Subject: Right-hand footrest hanger for our manual wheelchairs

Hello,

We need a swing-away footrest hanger, the part between the chair's front post and the footplate. Riders swing it aside to stand up, or lift it off without tools. Many have weak hands. We build 30,000 right-hand hangers a year.

The chair is fixed. Its upright post is 22 mm in diameter. Two upright 7.94 mm pins share an axis 27 mm outboard of the post's centre and 2.8 mm ahead of it. Their bracket seats are 92 mm apart. A catch, level with the lower seat and 5 mm deep, holds an upright 5.5 mm round bar centred 2.3 mm behind the post's centre and 19.1 mm inboard. Its nose pushes the bar 7 mm inboard on the way in. Its locking edge is square to the swing.

The footplate's 19 mm tube stands at 70 degrees to the floor, foot forward. It must slide steplessly over 100 mm and keep 50 mm in the hanger. It brings its own M8 bolt, with a round 2.5 mm nib under the head, for 5 Nm.

Nothing may hang more than 220 mm below the upper seat. The lower end must stay 100 mm ahead of the pins, clear of the castor. Mass: 0.40 kg at most.

A leg puts 150 N on it daily. In the proof test it takes 1,000 N straight down at its lower end, without folding, slipping or a lasting bend. It must latch by itself, not rattle, and stay shut under a 100 N knock at the catch. One finger should free it with 5 to 20 N and no more than 22 mm of travel. It lives outdoors, with rain and road salt.

We cut, machine, press, bend, weld and paint in house, and buy from moulders, foundries, forges, spring makers, platers and fastener firms.

Regards,
Chair programme

---

## What the foot does to two pins

The proof load acts at the front of the lower end, 152 mm ahead of the pins. The seats are 92 mm apart, so the pins carry a couple of 1,000 × 152 / 92 = 1.65 kN. The upper joint is pulled forward and the lower one is pushed back. The seats also share the 1,000 N weight; I reckon with half each.

Along the 70° footplate tube the load is 1,000 × sin 70° = 940 N, which the length clamp must hold.

## One bent tube, two plates

A single tube runs level from the post, bends through 70° and slopes down to the footplate. It is 22 × 1.3 mm, so its 19.4 mm bore clears the 19 mm tube by 0.4 mm. The sloping run is straight for 172 mm; the brief needs 150 mm. Just above the lower plate the moment is 152 − 55 = 97 Nm. Over a section modulus of 413 mm³ that is 235 MPa. The pins stand 30.5 mm to the side, so the couple also twists the tube with about 50 Nm, or 60 MPa of shear.

Each pin gets a plate with an 8.5 mm hole, 8.32 mm after zinc flake and powder. The hanger drops on and its own weight keeps it there.

## The long lower arm, and the other choices

The lower plate reaches 98 mm from tube to pin, so half the weight bends it with 49 Nm at the tube.

| Choice | Option | At the brief's limits | Result |
|---|---|---|---|
| Lower arm | Flat, 3 mm, 20 mm wide at the tube | 49 Nm / 30 mm³ = 1,600 MPa | Folds |
| | Flat, 6 mm | 49 Nm / 120 mm³ = 410 MPa | Yields, at twice the thickness |
| | 3 mm with flanges turned down | 49 Nm / 170 mm³ = 290 MPa | Chosen |
| Length clamp | Ears welded beside the slit | 3.1 kN × 7.6 mm on a 1.3 mm wall 17 mm long: 4,900 MPa | Tears the wall |
| | Separate band round the tube | Strap pulls, wall only closes | Chosen |
| Latch | Plunger drawn by the finger | Finger meets the bar's full 23 N | Over 20 N |
| | Lever with the bar inside the paddle | 13 N at mid-paddle | Chosen |

The pin's 30.5 mm offset also bends the arm sideways. That adds about 90 MPa at one flange and brings it to about 380 MPa under the full proof load, past the steel's yield of 355 MPa.

The flanges end 25 mm behind the crossing of the tube's axes, where the arm starts to spread toward its two fingers. A pressed rib 4 mm deep runs on about 30 mm further. At the spring's notch the arm is only 26 mm wide. Flat, it would see 24.5 Nm / 39 mm³ = 630 MPa; the rib brings that to about 390 MPa.

## A latch that a push keeps shut

The fork's long finger holds the pin hole. Its short finger carries the lever, a channel that straddles it, with the latch bar across the channel 29.6 mm from the pivot. With the catch's edge square to the swing, a push on the hanger passes the pivot 3.8 mm on the closing side. It pulls the latch in.

The lever turns 17°, which moves the bar 8.6 mm inboard against the 7 mm needed. Edges of the plate stop it at both ends.

The spring is 1.8 mm wire with about 2.5 turns on an 11 mm mean diameter. Its rate is EI / length = 106,000 / 100 = 1,060 Nmm per radian, or 18.5 Nmm per degree. Wound 20° at rest and 37° at the stop, it gives 370 and 685 Nmm. The paddle's free part runs from about 40 to 63 mm from the pivot, so the finger feels 6 to 17 N.

A fixed bush spans the channel with 0.3 mm of end play. The screw turns inside it and the spring sits round it.

## Closing one tube on another

The M8 bolt at 5 Nm pulls 5,000 / (0.2 × 8) = 3.1 kN. Taking up 0.4 mm of bore play shortens the circumference by 1.3 mm, so a 3 mm slit is enough. The band's ears are short channels whose toes bear on the tube beside the slit, so the ears rock and their seats start parallel. A 3 mm notch in one ear takes the bolt's 2.5 mm nib.

## Ending the swing without a rattle

The fork's hollow meets the post below. Above, the tube's soft end plug overlaps the post by 0.9 mm, against 0.4 mm of play on the pins.

## Materials and processes

At 30,000 a year, dies and a mould are worth having.

| Piece | Material | Process | What it asks of the shape |
|---|---|---|---|
| Tube | S355, zinc flake, powder coated outside | Mandrel bent, then slit milled | Radius of two diameters; slit far from the bend |
| Upper plate | S355, 3 mm, zinc flake, powder coated | Pierced, blanked | Flat; rounded corners |
| Lower plate | S355, 3 mm, zinc flake, powder coated | Blanked, pressed, trimmed, pierced | One thickness; flanges that run out |
| Clamp band | S355, 2 mm, zinc flake, powder coated | Progressive die, wrapped on a mandrel | Notch where each rim starts |
| End plug | TPE | Injection moulded | Cored shank, draft |
| Latch lever | S355, 1.5 mm, zinc | Progressive die | Reliefs beside the bends |
| Latch pin | C10C, zinc | Cold headed, riveted | Shoulder, hollow tail |
| Pivot bush | C10C, zinc | Cold headed, pierced, knurled | Bore with room to close |
| Latch spring | Spring wire, zinc | Coiled | Wound tighter by the load |
| Screw M5×22, lock nut M5 | Steel, zinc | Bought | Lever stays free under the nut |

## Order of assembly

1. Weld both plates to the tube in a jig with one rod through both pin holes.
2. Slide the band on and tack it opposite the slit, so that it can still close.
3. Plug the bush's hole and have the platers dip the welded frame in zinc flake. Plug the bore as well, then powder coat.
4. Press the bush in from below and put the spring on it.
5. Rivet the latch pin into the lever. Slide the lever over finger and bush, which winds the spring.
6. Fit the screw and run the nut up, leaving the lever free.
7. Press in the end plug.

## Verdicts

| Target | Verdict |
|---|---|
| Pins, post, 92 mm seats | Met; 0.4 mm play on the pins |
| At most 220 mm below the upper seat | Met: about 195 mm, at the clamp's ears |
| 100 mm ahead of the pins | Met: 116 mm, at the ears |
| 100 mm slide with 50 mm held | Met: 172 mm straight |
| 0.40 kg | Estimated at 0.36 kg with 3 mm plates, but 0.40 kg with 4 mm; to be weighed |
| 150 N daily | Met for a single load: about 90 MPa in the upper plate, at the heel of its weld, or 160 MPa if its seat takes all the weight, against 355 MPa. Fatigue there isn't shown: the weld's life has to be worked out before release, for a number of loadings that we must ask you for |
| 1,000 N, no folding | Estimated limit 1,300 N; to be tested |
| 1,000 N, no lasting bend | **Missed**: estimated set of 0.1 mm seated on the brackets, up to 0.8 mm hung by the holes alone |
| 940 N without slipping | Estimated grip 1.4 kN oiled; to be tested on the zinc flake |
| Lifts off without tools | Met once swung aside: the plates only rest on the seats |
| Latches by itself | The spring presses the bar home with 12.5 N; to be tested on the chair |
| Bar moves 7 mm | Met: 8.6 mm inboard, from its place 2.3 mm behind and 19.1 mm inboard of the post's centre |
| 5 to 20 N, 22 mm at the finger | Met for the spring alone: 6 to 17 N, at most 19 mm; the catch's friction is to be tested |
| 100 N knock | Met: the push closes the latch; the bar sees 19 MPa |
| No rattle | To be tested |
| Rain and salt | To be tested, above all the zinc flake in the bore, where the footplate's tube rubs |

The lasting bend comes mostly from the flat fingers. The upper one yields at about 380 N of upright load and the lower arm at about 450 N. Plates of 4 mm would carry 1.8 times as much, but they add some 40 g and use up the whole mass limit. Both plates must grow thicker before release all the same: the gauge has to be worked out with the pins' 1.65 kN couple added to the upright load, and any grams beyond those 40 must be saved elsewhere. The model doesn't have this change yet: both its plates are still 3 mm thick.

Two more weak spots: the tube's bore has only a thin coat, and the hanger fits only brackets 92 mm apart. Salt would rust a bare bore, and rust can seize the footplate's tube. Powder would take 0.16 mm of the 0.4 mm clearance, so the bore gets zinc flake alone: 0.01 mm thick, it takes 0.02 mm and leaves 0.38 mm. The footplate's tube can wear that coat as it slides, and the clamp's grip on it has to be tested.

design.py (build123d, millimetres) builds the pieces and their assembly, and ends with product, the parts list, where each made piece names the folder of its shop programs. Its other words: bodies: what moves as one, the first standing still; joins: how the copies of a body hold; joints: a tree, each at 0 in the pose drawn; stops: copies that meet at the end of a range; springs: their two ends; order: each copy with the way it comes from, and how far; show: about six seconds of the product at work; stands: false if it is held, hung or bolted down; mounted: what a wall, door or bench holds; set: formed after fitting; part_of: the larger machine; carries: the load of its use; yearly: how many are made in a year; spec: the ratings, loads, sizes and flows of such a product.

FILE: design.py
"""Swing-away footrest hanger of a wheelchair.

Sizes are given as it hangs on the chair: z up along the hinge pins, x toward the chair, y toward the pins' side,
and the origin where the axes of the tube's two legs cross. The hinge pins belong to the chair, and the
clamp's bolt comes with the footplate.
"""
from math import asin, cos, degrees, radians, sin, sqrt, tan

from build123d import *


# Tube
TUBE_D, TUBE_CHAMFER = 22, 0.3
TUBE_WALL = 1.3  # the bore clears the footplate's 19 mm tube by 0.4
LEG_ANGLE, BEND_R = 70, 44
LONG_LEG, SHORT_LEG = 203.5, 60
SLIT_W, SLIT_L, SLIT_END_D = 3, 30.5, 6.5

# Hinge plates
PLATE_T, COAT = 3, 0.08  # steel, and the powder on it
HINGE = (76, 30.5)
HINGE_HOLE = 8.5  # for the chair's 5/16 inch hinge pins, with room for the coat
UPPER_Z, LOWER_Z = -3.5, -95.5  # undersides, for a chair whose hinge brackets stand 92 apart
UPPER_W, UPPER_ANGLE, UPPER_NOSE = 16, 27, 9.5
UPPER_HEEL, UPPER_GUSSET = 58.5, 5  # a gusset takes the weld up to the plug
ARM_END, ARM_HALF, ARM_SPLAY, ARM_R = 24, 17, 8.5, 3  # where the flanges end, half the width there, their splay, inside radius
FLANGE_DEEP, FLANGE_SHALLOW, FLARE_R, SADDLE_HALF = 11.5, 8.5, 6, 6
RIB_FROM, RIB_TO, RIB_H, RIB_R, RIB_BLEND = 8, 50, 4, 4.5, 1.5  # the rib stiffens the arm beyond the flanges
POST_D, POST_Y, FORK_PLAY = 22, 3.5, 0.1  # the chair's front post, which the fork closes on

# Clamp band, for the footplate's M8 binder bolt, drawn up to 5 Nm
BAND_T = 2
BAND_W, BAND_UP, BAND_PLAY, BAND_ANGLE = 17, 1.8, 0.05, 26
EAR_W, EAR_Y, EAR_R, NOSE_R = 19.8, 10.5, 1.6, 8.5  # parallel seats for head and nut, set wide so that the die can turn the rims
EAR_HOLE_AT, EAR_HOLE_L, EAR_HOLE_W = 18.6, 9.5, 8.5  # oblong, so that the bolt stays free as the ears close
RIM_RELIEF, RIM_TO, RIM_RUN_OUT = 2.2, 24, 5  # the rims begin at a notch and run out before the nose
TOE_Y, TOE_W = 2.5, 3  # each rim bears on the tube beside the slit
NIB_W, NIB_DEEP = 3, 1.5  # a notch in the far ear keeps the bolt from turning

# End plug
PLUG_D, PLUG_RIM, PLUG_H, PLUG_TOP, PLUG_CROWN = 24, 1.5, 8.5, 14.5, 0.3
PLUG_SHANK_D, PLUG_SHANK_L, PLUG_WALL = 17.5, 19, 1.8
PLUG_RIBS, PLUG_RIB_PITCH, PLUG_GRIP, PLUG_DRAFT = 4, 4.1, 0.6, 0.1
PLUG_SQUEEZE = 1  # against the post when latched, which takes up the hinge's play

# Latch; the lever's sizes run from its pivot, x toward the paddle, z = 0 on its upper face
PIVOT, PIVOT_D, PIVOT_HOLE, SCREW_L = (51.5, -15), 5, 5.2, 22
LEVER_REST, LEVER_STROKE = -6, 17  # at rest the paddle just clears the post
LEVER_T, LEVER_R = 1.5, 1.2
WEB_Y, WEB_FROM, WEB_TO = -8.5, -21, 26.5
PADDLE_Y, PADDLE_FROM, PADDLE_TO = 10, 8, 58.5
BRIDGE_AT, BRIDGE_L, BRIDGE_W, BRIDGE_H = 21.8, 7.2, 5, 1.3
PIN_AT = (29.5, 2.5)
PIN_D, PIN_BORE, PIN_ROLL_D, PIN_ROLL_H = 5.5, 3.2, 7.2, 1
PIN_HEAD_D, PIN_HEAD_H, PIN_TAIL_D, PIN_PLAY = 8, 1.6, 4.6, 0.2
BUSH_HOLE, BUSH_GRIP, BUSH_BORE = 7, 0.1, 5.3  # the knurled pivot bush is pressed into the bare hole; its bore has room to close
BUSH_PROUD, ARBOR_D, ARBOR_L, END_PLAY = 1, 8.3, 6.5, 0.3
WIRE_D, COIL_R, COIL_PITCH, COIL_TURNS, PRELOAD = 1.8, 5.5, 1.85, 2.5, 20
SPRING_LEG, HOOK_LEG, HOOK_ANGLE, HOOK_R, HOOK_L = 17, 20.4, 6, 3.6, 1

LIE_TILT, LIE_TURN, LIE_LIFT = 10.2, 20, 25.3

TUBE_R = TUBE_D / 2
BAND_R = TUBE_R + BAND_PLAY
RIM_BEND = EAR_R + BAND_T
EAR_FLAT = EAR_W / 2 - RIM_BEND  # half the flat between the rims
STRAP_L = ((BAND_R + BAND_T + EAR_R) * cos(radians(BAND_ANGLE)) - EAR_R - EAR_Y) / sin(radians(BAND_ANGLE))  # from the tube to the ear's bend
EAR_FROM = (BAND_R + BAND_T + EAR_R) * sin(radians(BAND_ANGLE)) + STRAP_L * cos(radians(BAND_ANGLE))
RIM_FROM = EAR_FROM + RIM_RELIEF
POST_X = SHORT_LEG + PLUG_H + PLUG_CROWN - PLUG_SQUEEZE + POST_D / 2
FORK_R = POST_D / 2 + FORK_PLAY
LOWER_TOP = LOWER_Z + PLATE_T
LEVER_Z = LOWER_TOP + BUSH_PROUD + LEVER_T
BUSH_L = BUSH_PROUD + PLATE_T + ARBOR_L
LEVER_H = BUSH_L + END_PLAY + 2 * LEVER_T
LEVER_BEND = LEVER_R + LEVER_T
WEB_EDGE, PADDLE_EDGE = WEB_Y + LEVER_BEND, PADDLE_Y - LEVER_BEND  # where the bends leave the flanges
WEB_INSIDE = WEB_Y + LEVER_T
STOP_Y = WEB_INSIDE + COAT  # the bare edge of the plate that the web meets
SPRING_ANGLE = LEVER_REST + degrees(asin((-WEB_INSIDE - WIRE_D / 2 - COIL_R) / SPRING_LEG))  # the leg's tip lies on the web
COIL_WRAP = 360 * COIL_TURNS + HOOK_ANGLE - SPRING_ANGLE
COIL_RISE = COIL_PITCH * COIL_WRAP / 360
SPRING_Z = LOWER_Z - END_PLAY / 3 - WIRE_D / 2 - COIL_RISE


def turned(x, y, angle, origin=(0, 0)):
    """The point (x, y) of a frame that stands at origin, turned by angle."""
    c, s = cos(radians(angle)), sin(radians(angle))
    return origin[0] + x * c - y * s, origin[1] + x * s + y * c


def tube_face(y, z):
    """x of the long leg's face toward the chair."""
    return z / tan(radians(LEG_ANGLE)) + sqrt(TUBE_R**2 - y**2) / sin(radians(LEG_ANGLE))


def upper_edge(y, off):
    """Where the upper plate's edge at y is so far off the tube's plane."""
    return (off - HINGE[1] - y * cos(radians(UPPER_ANGLE))) / sin(radians(UPPER_ANGLE)), y


def on_lever(x, y, angle=LEVER_REST):
    return turned(x, y, angle, PIVOT)


def mirrored(corners):
    return [(x, -y, *radius) for x, y, *radius in corners[::-1]]


# Outlines are lists of corners, (x, y) or (x, y, radius).
# Upper plate, about its hole
UPPER_OUTLINE = [(UPPER_NOSE, -UPPER_W / 2, 7.5), (UPPER_NOSE, UPPER_W / 2, 7.5), (*upper_edge(UPPER_W / 2, TUBE_R), 1.5),
                 (*turned(UPPER_HEEL - HINGE[0], TUBE_R - HINGE[1], -UPPER_ANGLE), 1.5), (*upper_edge(-UPPER_W / 2, TUBE_R + UPPER_GUSSET), 10)]

# Lower plate: the line along which its edges are turned down, and its outlines from above and from the side
ARM_ROOT, ARM_TIP = tube_face(SADDLE_HALF, LOWER_TOP), tube_face(SADDLE_HALF, LOWER_TOP - FLANGE_DEEP)
ARM_BEND = [turned(-60, 0, ARM_SPLAY, (ARM_END, ARM_HALF)), (ARM_END, ARM_HALF, FLARE_R), (40, 55, 10), (100, 55, 10)]
HOOK = turned(-HOOK_LEG - HOOK_R, COIL_R + WIRE_D / 2 + COAT, HOOK_ANGLE, PIVOT)  # where the spring's hook bears on the plate's edge
LONG_FINGER = [(ARM_END - 3.5, 20), (ARM_END + 0.5, 13.5, 3), (89.9, 47.5, 9), (81.3, POST_Y + FORK_R + 0.4, 4), (POST_X - FORK_R, POST_Y + FORK_R - 0.4, 9)]
SHORT_FINGER = [(POST_X - FORK_R, POST_Y - FORK_R, 8.5), (78, POST_Y - FORK_R - 1, 1.5),  # inside the lever
                (*on_lever(25, STOP_Y + BRIDGE_H + 0.2), 1.5), (*on_lever(18, STOP_Y + BRIDGE_H + 0.2), 1.5),
                (*on_lever(16, STOP_Y), 1.5), (*on_lever(10, STOP_Y), 10),  # the lever's web rests on this edge
                (*on_lever(-0.7, STOP_Y + 0.2), 5.5),
                (*on_lever(WEB_FROM + 1, STOP_Y, LEVER_REST - LEVER_STROKE), 1.5),  # the web's tail ends the stroke here
                *[(*turned(x, 0, HOOK_ANGLE, HOOK), 1.5) for x in (3, -1.5)], (ARM_END - 2.5, -20)]
SADDLE = [(ARM_ROOT, SADDLE_HALF), (ARM_TIP - 1, SADDLE_HALF - 0.5), (ARM_TIP - 1, 20)]
LOWER_OUTLINE = [(2 * tube_face(0, LOWER_TOP) - ARM_ROOT, 0, 10), *SADDLE, *LONG_FINGER, *SHORT_FINGER, *mirrored(SADDLE)]
LOWER_SIDE = [(ARM_ROOT, PLATE_T), (ARM_TIP, PLATE_T - FLANGE_DEEP, 1.5), (ARM_END - 3, PLATE_T - FLANGE_SHALLOW, 6),
              (ARM_END + 1, -RIB_H - 0.1), (90, -RIB_H - 0.1), (90, PLATE_T)]

# Clamp band: an ear's flat (x, z), and a rim (x, y)
EAR_SIDE = [(EAR_FROM, BAND_W / 2), (RIM_FROM - BAND_T, EAR_FLAT, 1), (RIM_TO, EAR_FLAT)]
EAR_NOSE = (RIM_TO + EAR_FLAT, 0, NOSE_R)
RIM = [(RIM_FROM, EAR_Y - RIM_BEND), *[(sqrt(BAND_R**2 - y**2), y, 0.5) for y in (TOE_Y + TOE_W, TOE_Y)],
       (RIM_TO - RIM_RUN_OUT - 3.5, TOE_Y + 0.5, 4), (RIM_TO - RIM_RUN_OUT, EAR_Y - RIM_BEND)]

# Latch lever
WEB_RELIEF = [(WEB_TO, WEB_EDGE), (WEB_TO, WEB_EDGE + 1, 0.8)]
LEVER_TAIL = [(-24, 2, 1.5), (WEB_FROM, WEB_EDGE)]
LOWER_FLANGE = [*WEB_RELIEF, (35, -3.5, 5), (35, 8.5, 5.5), (12, 6.8, 20), *LEVER_TAIL]
UPPER_FLANGE_NOSE = [*WEB_RELIEF, (32, WEB_EDGE + 1, 3), (36, 2.5, 10), (PADDLE_TO, 2.5, 1.5), (PADDLE_TO, PADDLE_EDGE)]
UPPER_FLANGE_TAIL = [(PADDLE_FROM, PADDLE_EDGE), (PADDLE_FROM, PADDLE_EDGE - 1, 0.8), (-3, 6, 20), *LEVER_TAIL]
PADDLE = [(PADDLE_TO, LEVER_R), (PADDLE_TO, 2.5, 2), (66, 20.5, 7), (39, 22, 12), (PADDLE_FROM, 3.5, 2), (PADDLE_FROM, LEVER_R)]  # x, z

# Latch pin (radius, z): from the top of the head to the shoulder, and the floor of the hollow tail
PIN_BODY = [(0, PIN_HEAD_H), (PIN_HEAD_D / 2, PIN_HEAD_H, 0.8), (PIN_HEAD_D / 2, 0), (PIN_D / 2, 0),
            (PIN_D / 2, LEVER_T - LEVER_H), (PIN_TAIL_D / 2, LEVER_T - LEVER_H)]
PIN_FLOOR = [(PIN_BORE / 2, -LEVER_H + 0.5), (0, LEVER_T - LEVER_H)]

# Pivot bush (radius, z): its outside, from the top of the neck to the foot of the arbor; both ends are rounded to lead the lever on
NECK_D = BUSH_HOLE + BUSH_GRIP
BUSH = [(NECK_D / 2, BUSH_L, 0.4), (NECK_D / 2, ARBOR_L), (ARBOR_D / 2, ARBOR_L, 0.2), (ARBOR_D / 2, 0, 0.6)]


def outline(corners):
    with BuildSketch() as sketch:
        with BuildLine():
            FilletPolyline([c[:2] for c in corners], radius=[c[2] if len(c) > 2 else 0 for c in corners], close=True)
        make_face()
    return sketch.face()


def quarter_ring(inside, thickness):
    """The section of a square bend about the origin, in the first quadrant."""
    with BuildSketch() as ring:
        Circle(inside + thickness)
        Circle(inside, mode=Mode.SUBTRACT)
        Rectangle(inside + thickness, inside + thickness, align=Align.MIN, mode=Mode.INTERSECT)
    return ring.face()


def arm_form(inset):
    """The solid under the lower plate's top face, or, inset by the thickness, under its underside."""
    with BuildPart() as form:
        with BuildSketch(Plane.XY.offset(PLATE_T - inset)):
            add(outline(ARM_BEND + mirrored(ARM_BEND)))
            offset(amount=-inset)
        extrude(amount=2 * FLANGE_DEEP, dir=(0, 0, -1))
        fillet(form.edges().group_by(Axis.Z)[-1].sort_by(Axis.X)[1:], ARM_R + PLATE_T - inset)
        rib = Axis(((RIB_FROM + RIB_TO) / 2, 0, PLATE_T + RIB_R - RIB_H), (1, 0, 0))
        with BuildSketch(Plane(rib.position)):
            SlotCenterToCenter(RIB_TO - RIB_FROM, 2 * (RIB_R + inset))
            split(bisect_by=Plane.XZ)
        revolve(axis=rib, mode=Mode.SUBTRACT)
        fillet(form.faces().filter_by(Plane.XY).sort_by(Axis.Z)[-1].inner_wires()[0].edges(), RIB_BLEND + PLATE_T - inset)
    return form.part


def make_tube():
    """x up the long leg from the slit end; slit and bend face +z."""
    with BuildPart() as tube:
        with BuildLine(Plane.XZ) as centre_line:
            FilletPolyline((0, 0), (LONG_LEG, 0), turned(SHORT_LEG, 0, LEG_ANGLE, (LONG_LEG, 0)), radius=BEND_R)
        with BuildSketch(Plane.YZ):
            Circle(TUBE_R)
            Circle(TUBE_R - TUBE_WALL, mode=Mode.SUBTRACT)
        sweep(path=centre_line.wire())
        chamfer([end.outer_wire().edge() for end in tube.faces().filter_by(GeomType.PLANE)], TUBE_CHAMFER)
        with BuildSketch():
            Rectangle(2 * SLIT_L, SLIT_W)
            with Locations((SLIT_L, 0)):
                Circle(SLIT_END_D / 2)
        extrude(amount=TUBE_D, mode=Mode.SUBTRACT)
    return tube.part


def make_upper_plate():
    with BuildPart() as plate:
        with BuildSketch():
            add(outline(UPPER_OUTLINE))
            Circle(HINGE_HOLE / 2, mode=Mode.SUBTRACT)
        extrude(amount=PLATE_T, dir=(0, 0, 1))
    return plate.part


def make_lower_plate():
    """z = 0 on the underside of the flat; flanges and rib stand downward."""
    with BuildPart() as plate:
        add(arm_form(0))
        add(arm_form(PLATE_T), mode=Mode.SUBTRACT)
        for plane, corners in (Plane.XY, LOWER_OUTLINE), (Plane.XZ, LOWER_SIDE):
            with BuildSketch(plane):
                add(outline(corners))
            extrude(amount=LONG_LEG, both=True, mode=Mode.INTERSECT)
        for centre, diameter in (HINGE, HINGE_HOLE), (PIVOT, BUSH_HOLE):
            with Locations(centre):
                Hole(diameter / 2)
    return plate.part


def make_clamp_band():
    """z along the tube, the ears toward +x. Each ear is a channel that the bolt rocks on its toes, so that the strap is only pulled."""
    middle = BAND_R + BAND_T / 2
    bend = Plane((RIM_FROM, EAR_Y - RIM_BEND, EAR_FLAT), x_dir=(0, 1, 0), z_dir=(1, 0, 0))
    with BuildPart() as rim:
        with BuildSketch(bend):
            add(quarter_ring(EAR_R, BAND_T))
        extrude(amount=RIM_TO - RIM_FROM)
        run_out = bend.offset(RIM_TO - RIM_FROM) * quarter_ring(EAR_R / 2, RIM_BEND)  # the blank's slanted end winds round the bend
        add(Solid.extrude_linear_with_rotation(run_out, bend.origin, (-RIM_RUN_OUT, 0, 0), -90), mode=Mode.SUBTRACT)
        with BuildSketch(Plane.XY.offset(EAR_W / 2)):
            add(outline(RIM))
        extrude(amount=BAND_T, dir=(0, 0, -1))
    with BuildPart() as band:
        with BuildSketch():
            with BuildLine():
                wrap = CenterArc((0, 0), middle, 180, -90 - BAND_ANGLE)
                strap = PolarLine(wrap @ 1, STRAP_L, -BAND_ANGLE)
                JernArc(strap @ 1, strap % 1, EAR_R + BAND_T / 2, BAND_ANGLE)
            trace(line_width=BAND_T)
        extrude(amount=BAND_W / 2, both=True)
        with BuildSketch(Plane.XZ.offset(-EAR_Y)):
            add(outline([*EAR_SIDE, EAR_NOSE, *mirrored(EAR_SIDE)]))
            with Locations((EAR_HOLE_AT, 0)):
                SlotOverall(EAR_HOLE_L, EAR_HOLE_W, mode=Mode.SUBTRACT)
        extrude(amount=BAND_T, dir=(0, -1, 0))
        add(rim.part)
        mirror(rim.part, about=Plane.XY)
        mirror(about=Plane.XZ)
        with BuildSketch(Plane.XZ.offset(-EAR_Y)):
            with Locations((EAR_HOLE_AT - EAR_HOLE_L / 2, 0)):
                SlotOverall(2 * NIB_DEEP, NIB_W)
        extrude(amount=BAND_T, mode=Mode.SUBTRACT)
    return band.part


def make_end_plug():
    """z = 0 on the tube's end; the hollow shank points to -z, and its barbed ribs grip the bore."""
    grip, shank = TUBE_R - TUBE_WALL + PLUG_GRIP / 2, PLUG_SHANK_D / 2
    core, roof = shank - PLUG_WALL, PLUG_H - 2.5
    rib = [(shank, -1.5, 0.6), (grip, 0), (grip, 0.8), (shank, 0.9, 0.5)]
    ribs = [(r, z - i * PLUG_RIB_PITCH, *radius) for i in range(PLUG_RIBS, 0, -1) for r, z, *radius in rib]
    with BuildPart() as plug:
        with BuildSketch(Plane.XZ):
            add(outline([(0, PLUG_H + PLUG_CROWN), (0, roof), (core - 0.4, roof, 2), (core, -PLUG_SHANK_L),
                         (shank, PLUG_DRAFT - PLUG_SHANK_L), *ribs, (shank, -PLUG_DRAFT / 4, 0.5), (PLUG_D / 2, PLUG_DRAFT),
                         (PLUG_D / 2, PLUG_RIM), (PLUG_D / 2 - 0.5, PLUG_RIM + PLUG_DRAFT, 0.5), (PLUG_TOP / 2, PLUG_H, 1)]))
        revolve(axis=Axis.Z)
    return plug.part


def make_latch_lever():
    with BuildPart() as lever:
        with BuildSketch(Plane.YZ.offset(WEB_FROM)):  # the web and its two bends
            with Locations((WEB_Y, -LEVER_H / 2)):
                RectangleRounded(LEVER_H, LEVER_H, LEVER_BEND, align=(Align.MIN, Align.CENTER))
                offset(amount=-LEVER_T, mode=Mode.SUBTRACT)
                Rectangle(LEVER_BEND, LEVER_H, align=(Align.MIN, Align.CENTER), mode=Mode.INTERSECT)
        extrude(amount=WEB_TO - WEB_FROM)
        for z, corners, pin in (0, UPPER_FLANGE_NOSE + UPPER_FLANGE_TAIL, PIN_D), (LEVER_T - LEVER_H, LOWER_FLANGE, PIN_TAIL_D):
            with BuildSketch(Plane.XY.offset(z)):
                add(outline(corners))
                Circle(PIVOT_HOLE / 2, mode=Mode.SUBTRACT)
                with Locations(PIN_AT):
                    Circle((pin + PIN_PLAY) / 2, mode=Mode.SUBTRACT)
            extrude(amount=LEVER_T, dir=(0, 0, -1))
        with BuildSketch(Plane.YZ.offset(PADDLE_FROM)):
            with Locations((PADDLE_EDGE, LEVER_R)):
                add(quarter_ring(LEVER_R, LEVER_T), rotation=-90)
        extrude(amount=PADDLE_TO - PADDLE_FROM)
        with BuildSketch(Plane.XZ.offset(-PADDLE_Y)):
            add(outline(PADDLE))
        extrude(amount=LEVER_T, dir=(0, -1, 0))
        for y, mode in (WEB_INSIDE, Mode.ADD), (WEB_Y, Mode.SUBTRACT):  # a bridge lanced inward backs up the return stop
            with BuildSketch(Plane.XY.offset(-LEVER_H / 2)):
                with Locations((BRIDGE_AT, y)):
                    Trapezoid(BRIDGE_L, BRIDGE_H, 45, align=(Align.CENTER, Align.MIN))
            extrude(amount=BRIDGE_W / 2, both=True, mode=mode)
    return lever.part


def make_latch_pin():
    """z = 0 under the head; the shoulder stands on the lever's lower flange, and the tail is rolled over under it."""
    rim = -LEVER_H - PIN_ROLL_H
    with BuildPart() as pin:
        with BuildSketch(Plane.XZ):
            add(outline([*PIN_BODY, (PIN_TAIL_D / 2, -LEVER_H), (PIN_ROLL_D / 2, -LEVER_H),
                         (PIN_ROLL_D / 2, rim, 0.9), (PIN_BORE / 2, rim, 0.9), *PIN_FLOOR]))
        revolve(axis=Axis.Z)
    return pin.part


def make_latch_spring():
    """About the pivot, z = 0 on the lower leg, which lies along -x; the upper leg ends in a hook."""
    steps = round(COIL_WRAP / 15)
    coil = [(*turned(0, -COIL_R, COIL_WRAP * i / steps), COIL_RISE * i / steps) for i in range(steps + 1)]
    leg = Plane(coil[-1], x_dir=(*turned(1, 0, COIL_WRAP), 0), z_dir=(*turned(0, -1, COIL_WRAP), 0))
    hook = [leg.from_local_coords(p) for p in ((0, 0), (HOOK_LEG + HOOK_R, 0), (HOOK_LEG + HOOK_R, HOOK_R + HOOK_L))]
    with BuildPart() as spring:
        with BuildLine() as wire:
            Line((-SPRING_LEG, -COIL_R, 0), coil[0])
            Spline(coil, tangents=[(1, 0, 0), leg.x_dir], tangent_scalars=(1, 1))
            FilletPolyline(hook, radius=HOOK_R)
        with BuildSketch(Plane((-SPRING_LEG, -COIL_R, 0), z_dir=(1, 0, 0))):
            Circle(WIRE_D / 2)
        sweep(path=wire.wire())
    return spring.part


def make_pivot_screw():
    """ISO 7045 M5."""
    with BuildPart() as screw:
        with BuildSketch(Plane.XZ):
            add(outline([(0, 3.7), (4.75, 3.7, 2.2), (4.75, 0), (PIVOT_D / 2, 0), (PIVOT_D / 2, 0.6 - SCREW_L), (1.9, -SCREW_L), (0, -SCREW_L)]))
        revolve(axis=Axis.Z)
        with BuildSketch(Plane.XY.offset(3.7)):
            Rectangle(4.8, 1)
            Rectangle(1, 4.8)
        extrude(amount=-2.2, mode=Mode.SUBTRACT)
    return screw.part

def make_lock_nut():
    """ISO 7040 M5."""
    with BuildPart() as nut:
        with BuildSketch(Plane.XZ):
            Polygon((PIVOT_D / 2, 0), (4, 0), (4.7, 0.5), (4.7, 4.2), (4, 4.7), (3.75, 4.7), (3.75, 5.6), (3.2, 6.2), (PIVOT_D / 2, 6.2), align=None)
        revolve(axis=Axis.Z)
        with BuildSketch():
            RegularPolygon(4, 6, major_radius=False)
        extrude(amount=6.2, mode=Mode.INTERSECT)
    return nut.part

def make_pivot_bush():
    """Fast in the plate and spans the lever's channel; the screw turns in the bore, and the arbor carries the spring."""
    with BuildPart() as bush:
        with BuildSketch(Plane.XZ):
            add(outline([(BUSH_BORE / 2, BUSH_L), *BUSH, (BUSH_BORE / 2, 0)]))
        revolve(axis=Axis.Z)
    return bush.part


HANGER = Pos(0, 0, LIE_LIFT) * Rot(0, 0, LIE_TURN) * Rot(-90, 0, 0) * Rot(0, 0, -LIE_TILT)
LEG = HANGER * Rot(0, -LEG_ANGLE, 0) * Pos(-LONG_LEG, 0, 0) * Rot(180, 0, 0)
LEVER = HANGER * Pos(*PIVOT, LEVER_Z) * Rot(0, 0, LEVER_REST)
SPRING = HANGER * Pos(*PIVOT, SPRING_Z) * Rot(0, 0, SPRING_ANGLE)

if __name__ == "__main__":
    assembly = Compound(children=[
        LEG * make_tube(),  # Tube-1
        HANGER * Pos(*HINGE, UPPER_Z) * Rot(0, 0, UPPER_ANGLE) * make_upper_plate(),  # Upper plate-1
        HANGER * Pos(0, 0, LOWER_Z) * make_lower_plate(),  # Lower plate-1
        LEG * Pos(BAND_UP + BAND_W / 2, 0, BAND_PLAY) * Rot(180, 0, 0) * Rot(0, 90, 0) * make_clamp_band(),  # Clamp band-1
        HANGER * Pos(SHORT_LEG, 0, 0) * Rot(0, 90, 0) * make_end_plug(),  # End plug-1
        LEVER * make_latch_lever(),  # Latch lever-1
        LEVER * Pos(*PIN_AT, 0) * make_latch_pin(),  # Latch pin-1
        SPRING * make_latch_spring(),  # Latch spring-1
        LEVER * make_pivot_screw(),  # Pivot screw-1
        LEVER * Pos(0, 0, -LEVER_H) * Rot(180, 0, 0) * make_lock_nut(),  # Lock nut-1
        HANGER * Pos(*PIVOT, LOWER_Z - ARBOR_L) * make_pivot_bush(),  # Pivot bush-1
    ])


def point(frame, *xyz):
    return list((frame * Pos(*xyz)).position)


def way(frame, *xyz):
    return list((frame * Pos(*xyz)).position - frame.position)


UP, DOWN, REAR = way(HANGER, 0, 0, 1), way(HANGER, 0, 0, -1), way(HANGER, 1, 0, 0)
product = {
    "name": "Swing-away wheelchair footrest hanger",
    "yearly": 30000,
    "part_of": "wheelchair",
    "stands": False,
    # The plates only hang on the chair's two pins, where the hanger swings out 90 degrees and more and lifts off;
    # the chair is no piece, so that hinge and the cam that the latch pin catches aren't listed
    "mounted": ["Upper plate-1", "Lower plate-1"],
    "pieces": {  # the four pressings are of S355MC, the grade for tight cold bends
        "Tube": {"folder": "tube", "material": "structural steel S355", "finish": "black paint"},  # over zinc flake, the bore's only coat
        "Upper plate": {"folder": "upper_plate", "material": "structural steel S355", "finish": "black paint"},
        "Lower plate": {"folder": "lower_plate", "material": "structural steel S355", "finish": "black paint"},
        "Clamp band": {"folder": "clamp_band", "material": "structural steel S355", "finish": "black paint"},
        "End plug": {"folder": "end_plug", "material": "TPE", "finish": "black plastic"},  # also the bumper on the chair's post
        "Latch lever": {"folder": "latch_lever", "material": "structural steel S355", "finish": "zinc steel"},
        "Latch pin": {"folder": "latch_pin", "material": "cold-heading steel C10C", "finish": "zinc steel", "set": True},
        "Pivot bush": {"folder": "pivot_bush", "material": "cold-heading steel C10C", "finish": "zinc steel"},
        "Latch spring": {"folder": "latch_spring", "material": "spring steel", "finish": "zinc steel"},
        "Pivot screw": {"bought": f"ISO7045 M5x{SCREW_L}", "finish": "zinc steel"},  # 22 is a length of DIN 7985, which has the same head
        "Lock nut": {"bought": "ISO7040 M5", "finish": "zinc steel"},  # run up to the lever, which stays free
    },
    "bodies": {"frame": ["Tube-1"], "lever": ["Latch lever-1", "Latch pin-1", "Pivot screw-1", "Lock nut-1"]},
    "joins": [  # the weld beads aren't drawn
        ["Upper plate-1", "Tube-1", "weld"],  # 3 mm MIG fillets on both faces, in a jig that holds both hinge holes on one rod
        ["Lower plate-1", "Tube-1", "weld"],
        ["Clamp band-1", "Tube-1", "weld"],  # a MIG tack opposite the slit, so that the band can close
        ["End plug-1", "Tube-1", "press"],  # drawn free; the bore squeezes its barbs
        ["Pivot bush-1", "Lower plate-1", "press"],
        ["Latch pin-1", "Latch lever-1", "stake"],
    ],
    "joints": [{"name": "latch", "type": "hinge", "on": "frame", "moves": "lever", "at": point(LEVER, 0, 0, 0), "axis": DOWN, "range": [0, LEVER_STROKE]}],
    "stops": [{"joint": "latch", "at": angle, "between": ["Latch lever-1", "Lower plate-1"]} for angle in (0, LEVER_STROKE)],
    "springs": [{"copy": "Latch spring-1",
                 "from": ["frame", point(SPRING, *turned(HOOK_LEG + HOOK_R, -COIL_R, COIL_WRAP), COIL_RISE + HOOK_R)],
                 "to": ["lever", point(SPRING, -SPRING_LEG, -COIL_R, 0)]}],
    "order": [
        {"put": ["Tube-1"]},
        {"put": ["Upper plate-1"], "from": way(HANGER, 0, 1, 0), "travel": 30},
        {"put": ["Lower plate-1"], "from": REAR, "travel": 30},
        {"put": ["Clamp band-1"], "from": way(LEG, -1, 0, 0), "travel": 30},
        {"put": ["Pivot bush-1"], "from": DOWN, "travel": 20},
        {"put": ["Latch spring-1"], "from": DOWN, "travel": 25},
        {"group": "latch", "steps": [{"put": ["Latch lever-1"]}, {"put": ["Latch pin-1"], "from": UP, "travel": 40}]},
        {"put": ["@latch"], "from": way(LEVER, 0, -1, 0), "travel": 35},
        {"put": ["Pivot screw-1"], "from": UP, "travel": 30},
        {"put": ["Lock nut-1"], "from": DOWN, "travel": 20},
        {"put": ["End plug-1"], "from": REAR, "travel": 25},
    ],
    "show": [{"move": {"latch": LEVER_STROKE}, "seconds": 2}, {"move": {"latch": 0}, "seconds": 1},
             {"move": {"latch": LEVER_STROKE}, "seconds": 2}, {"move": {"latch": 0}, "seconds": 1}],
    # The proof load for a 100 kg occupant, whose leg puts 150 N on the footplate; it comes in through the footplate's tube
    "carries": [{"on": ["Clamp band-1"], "newtons": 1000, "way": DOWN}],
    "spec": {"loads": [{"on": "Tube-1", "newtons": 1000, "way": DOWN, "at": point(LEG, BAND_UP + BAND_W / 2, 0, -TUBE_R)},
                       {"joint": "latch", "newtons": 100}]},
}
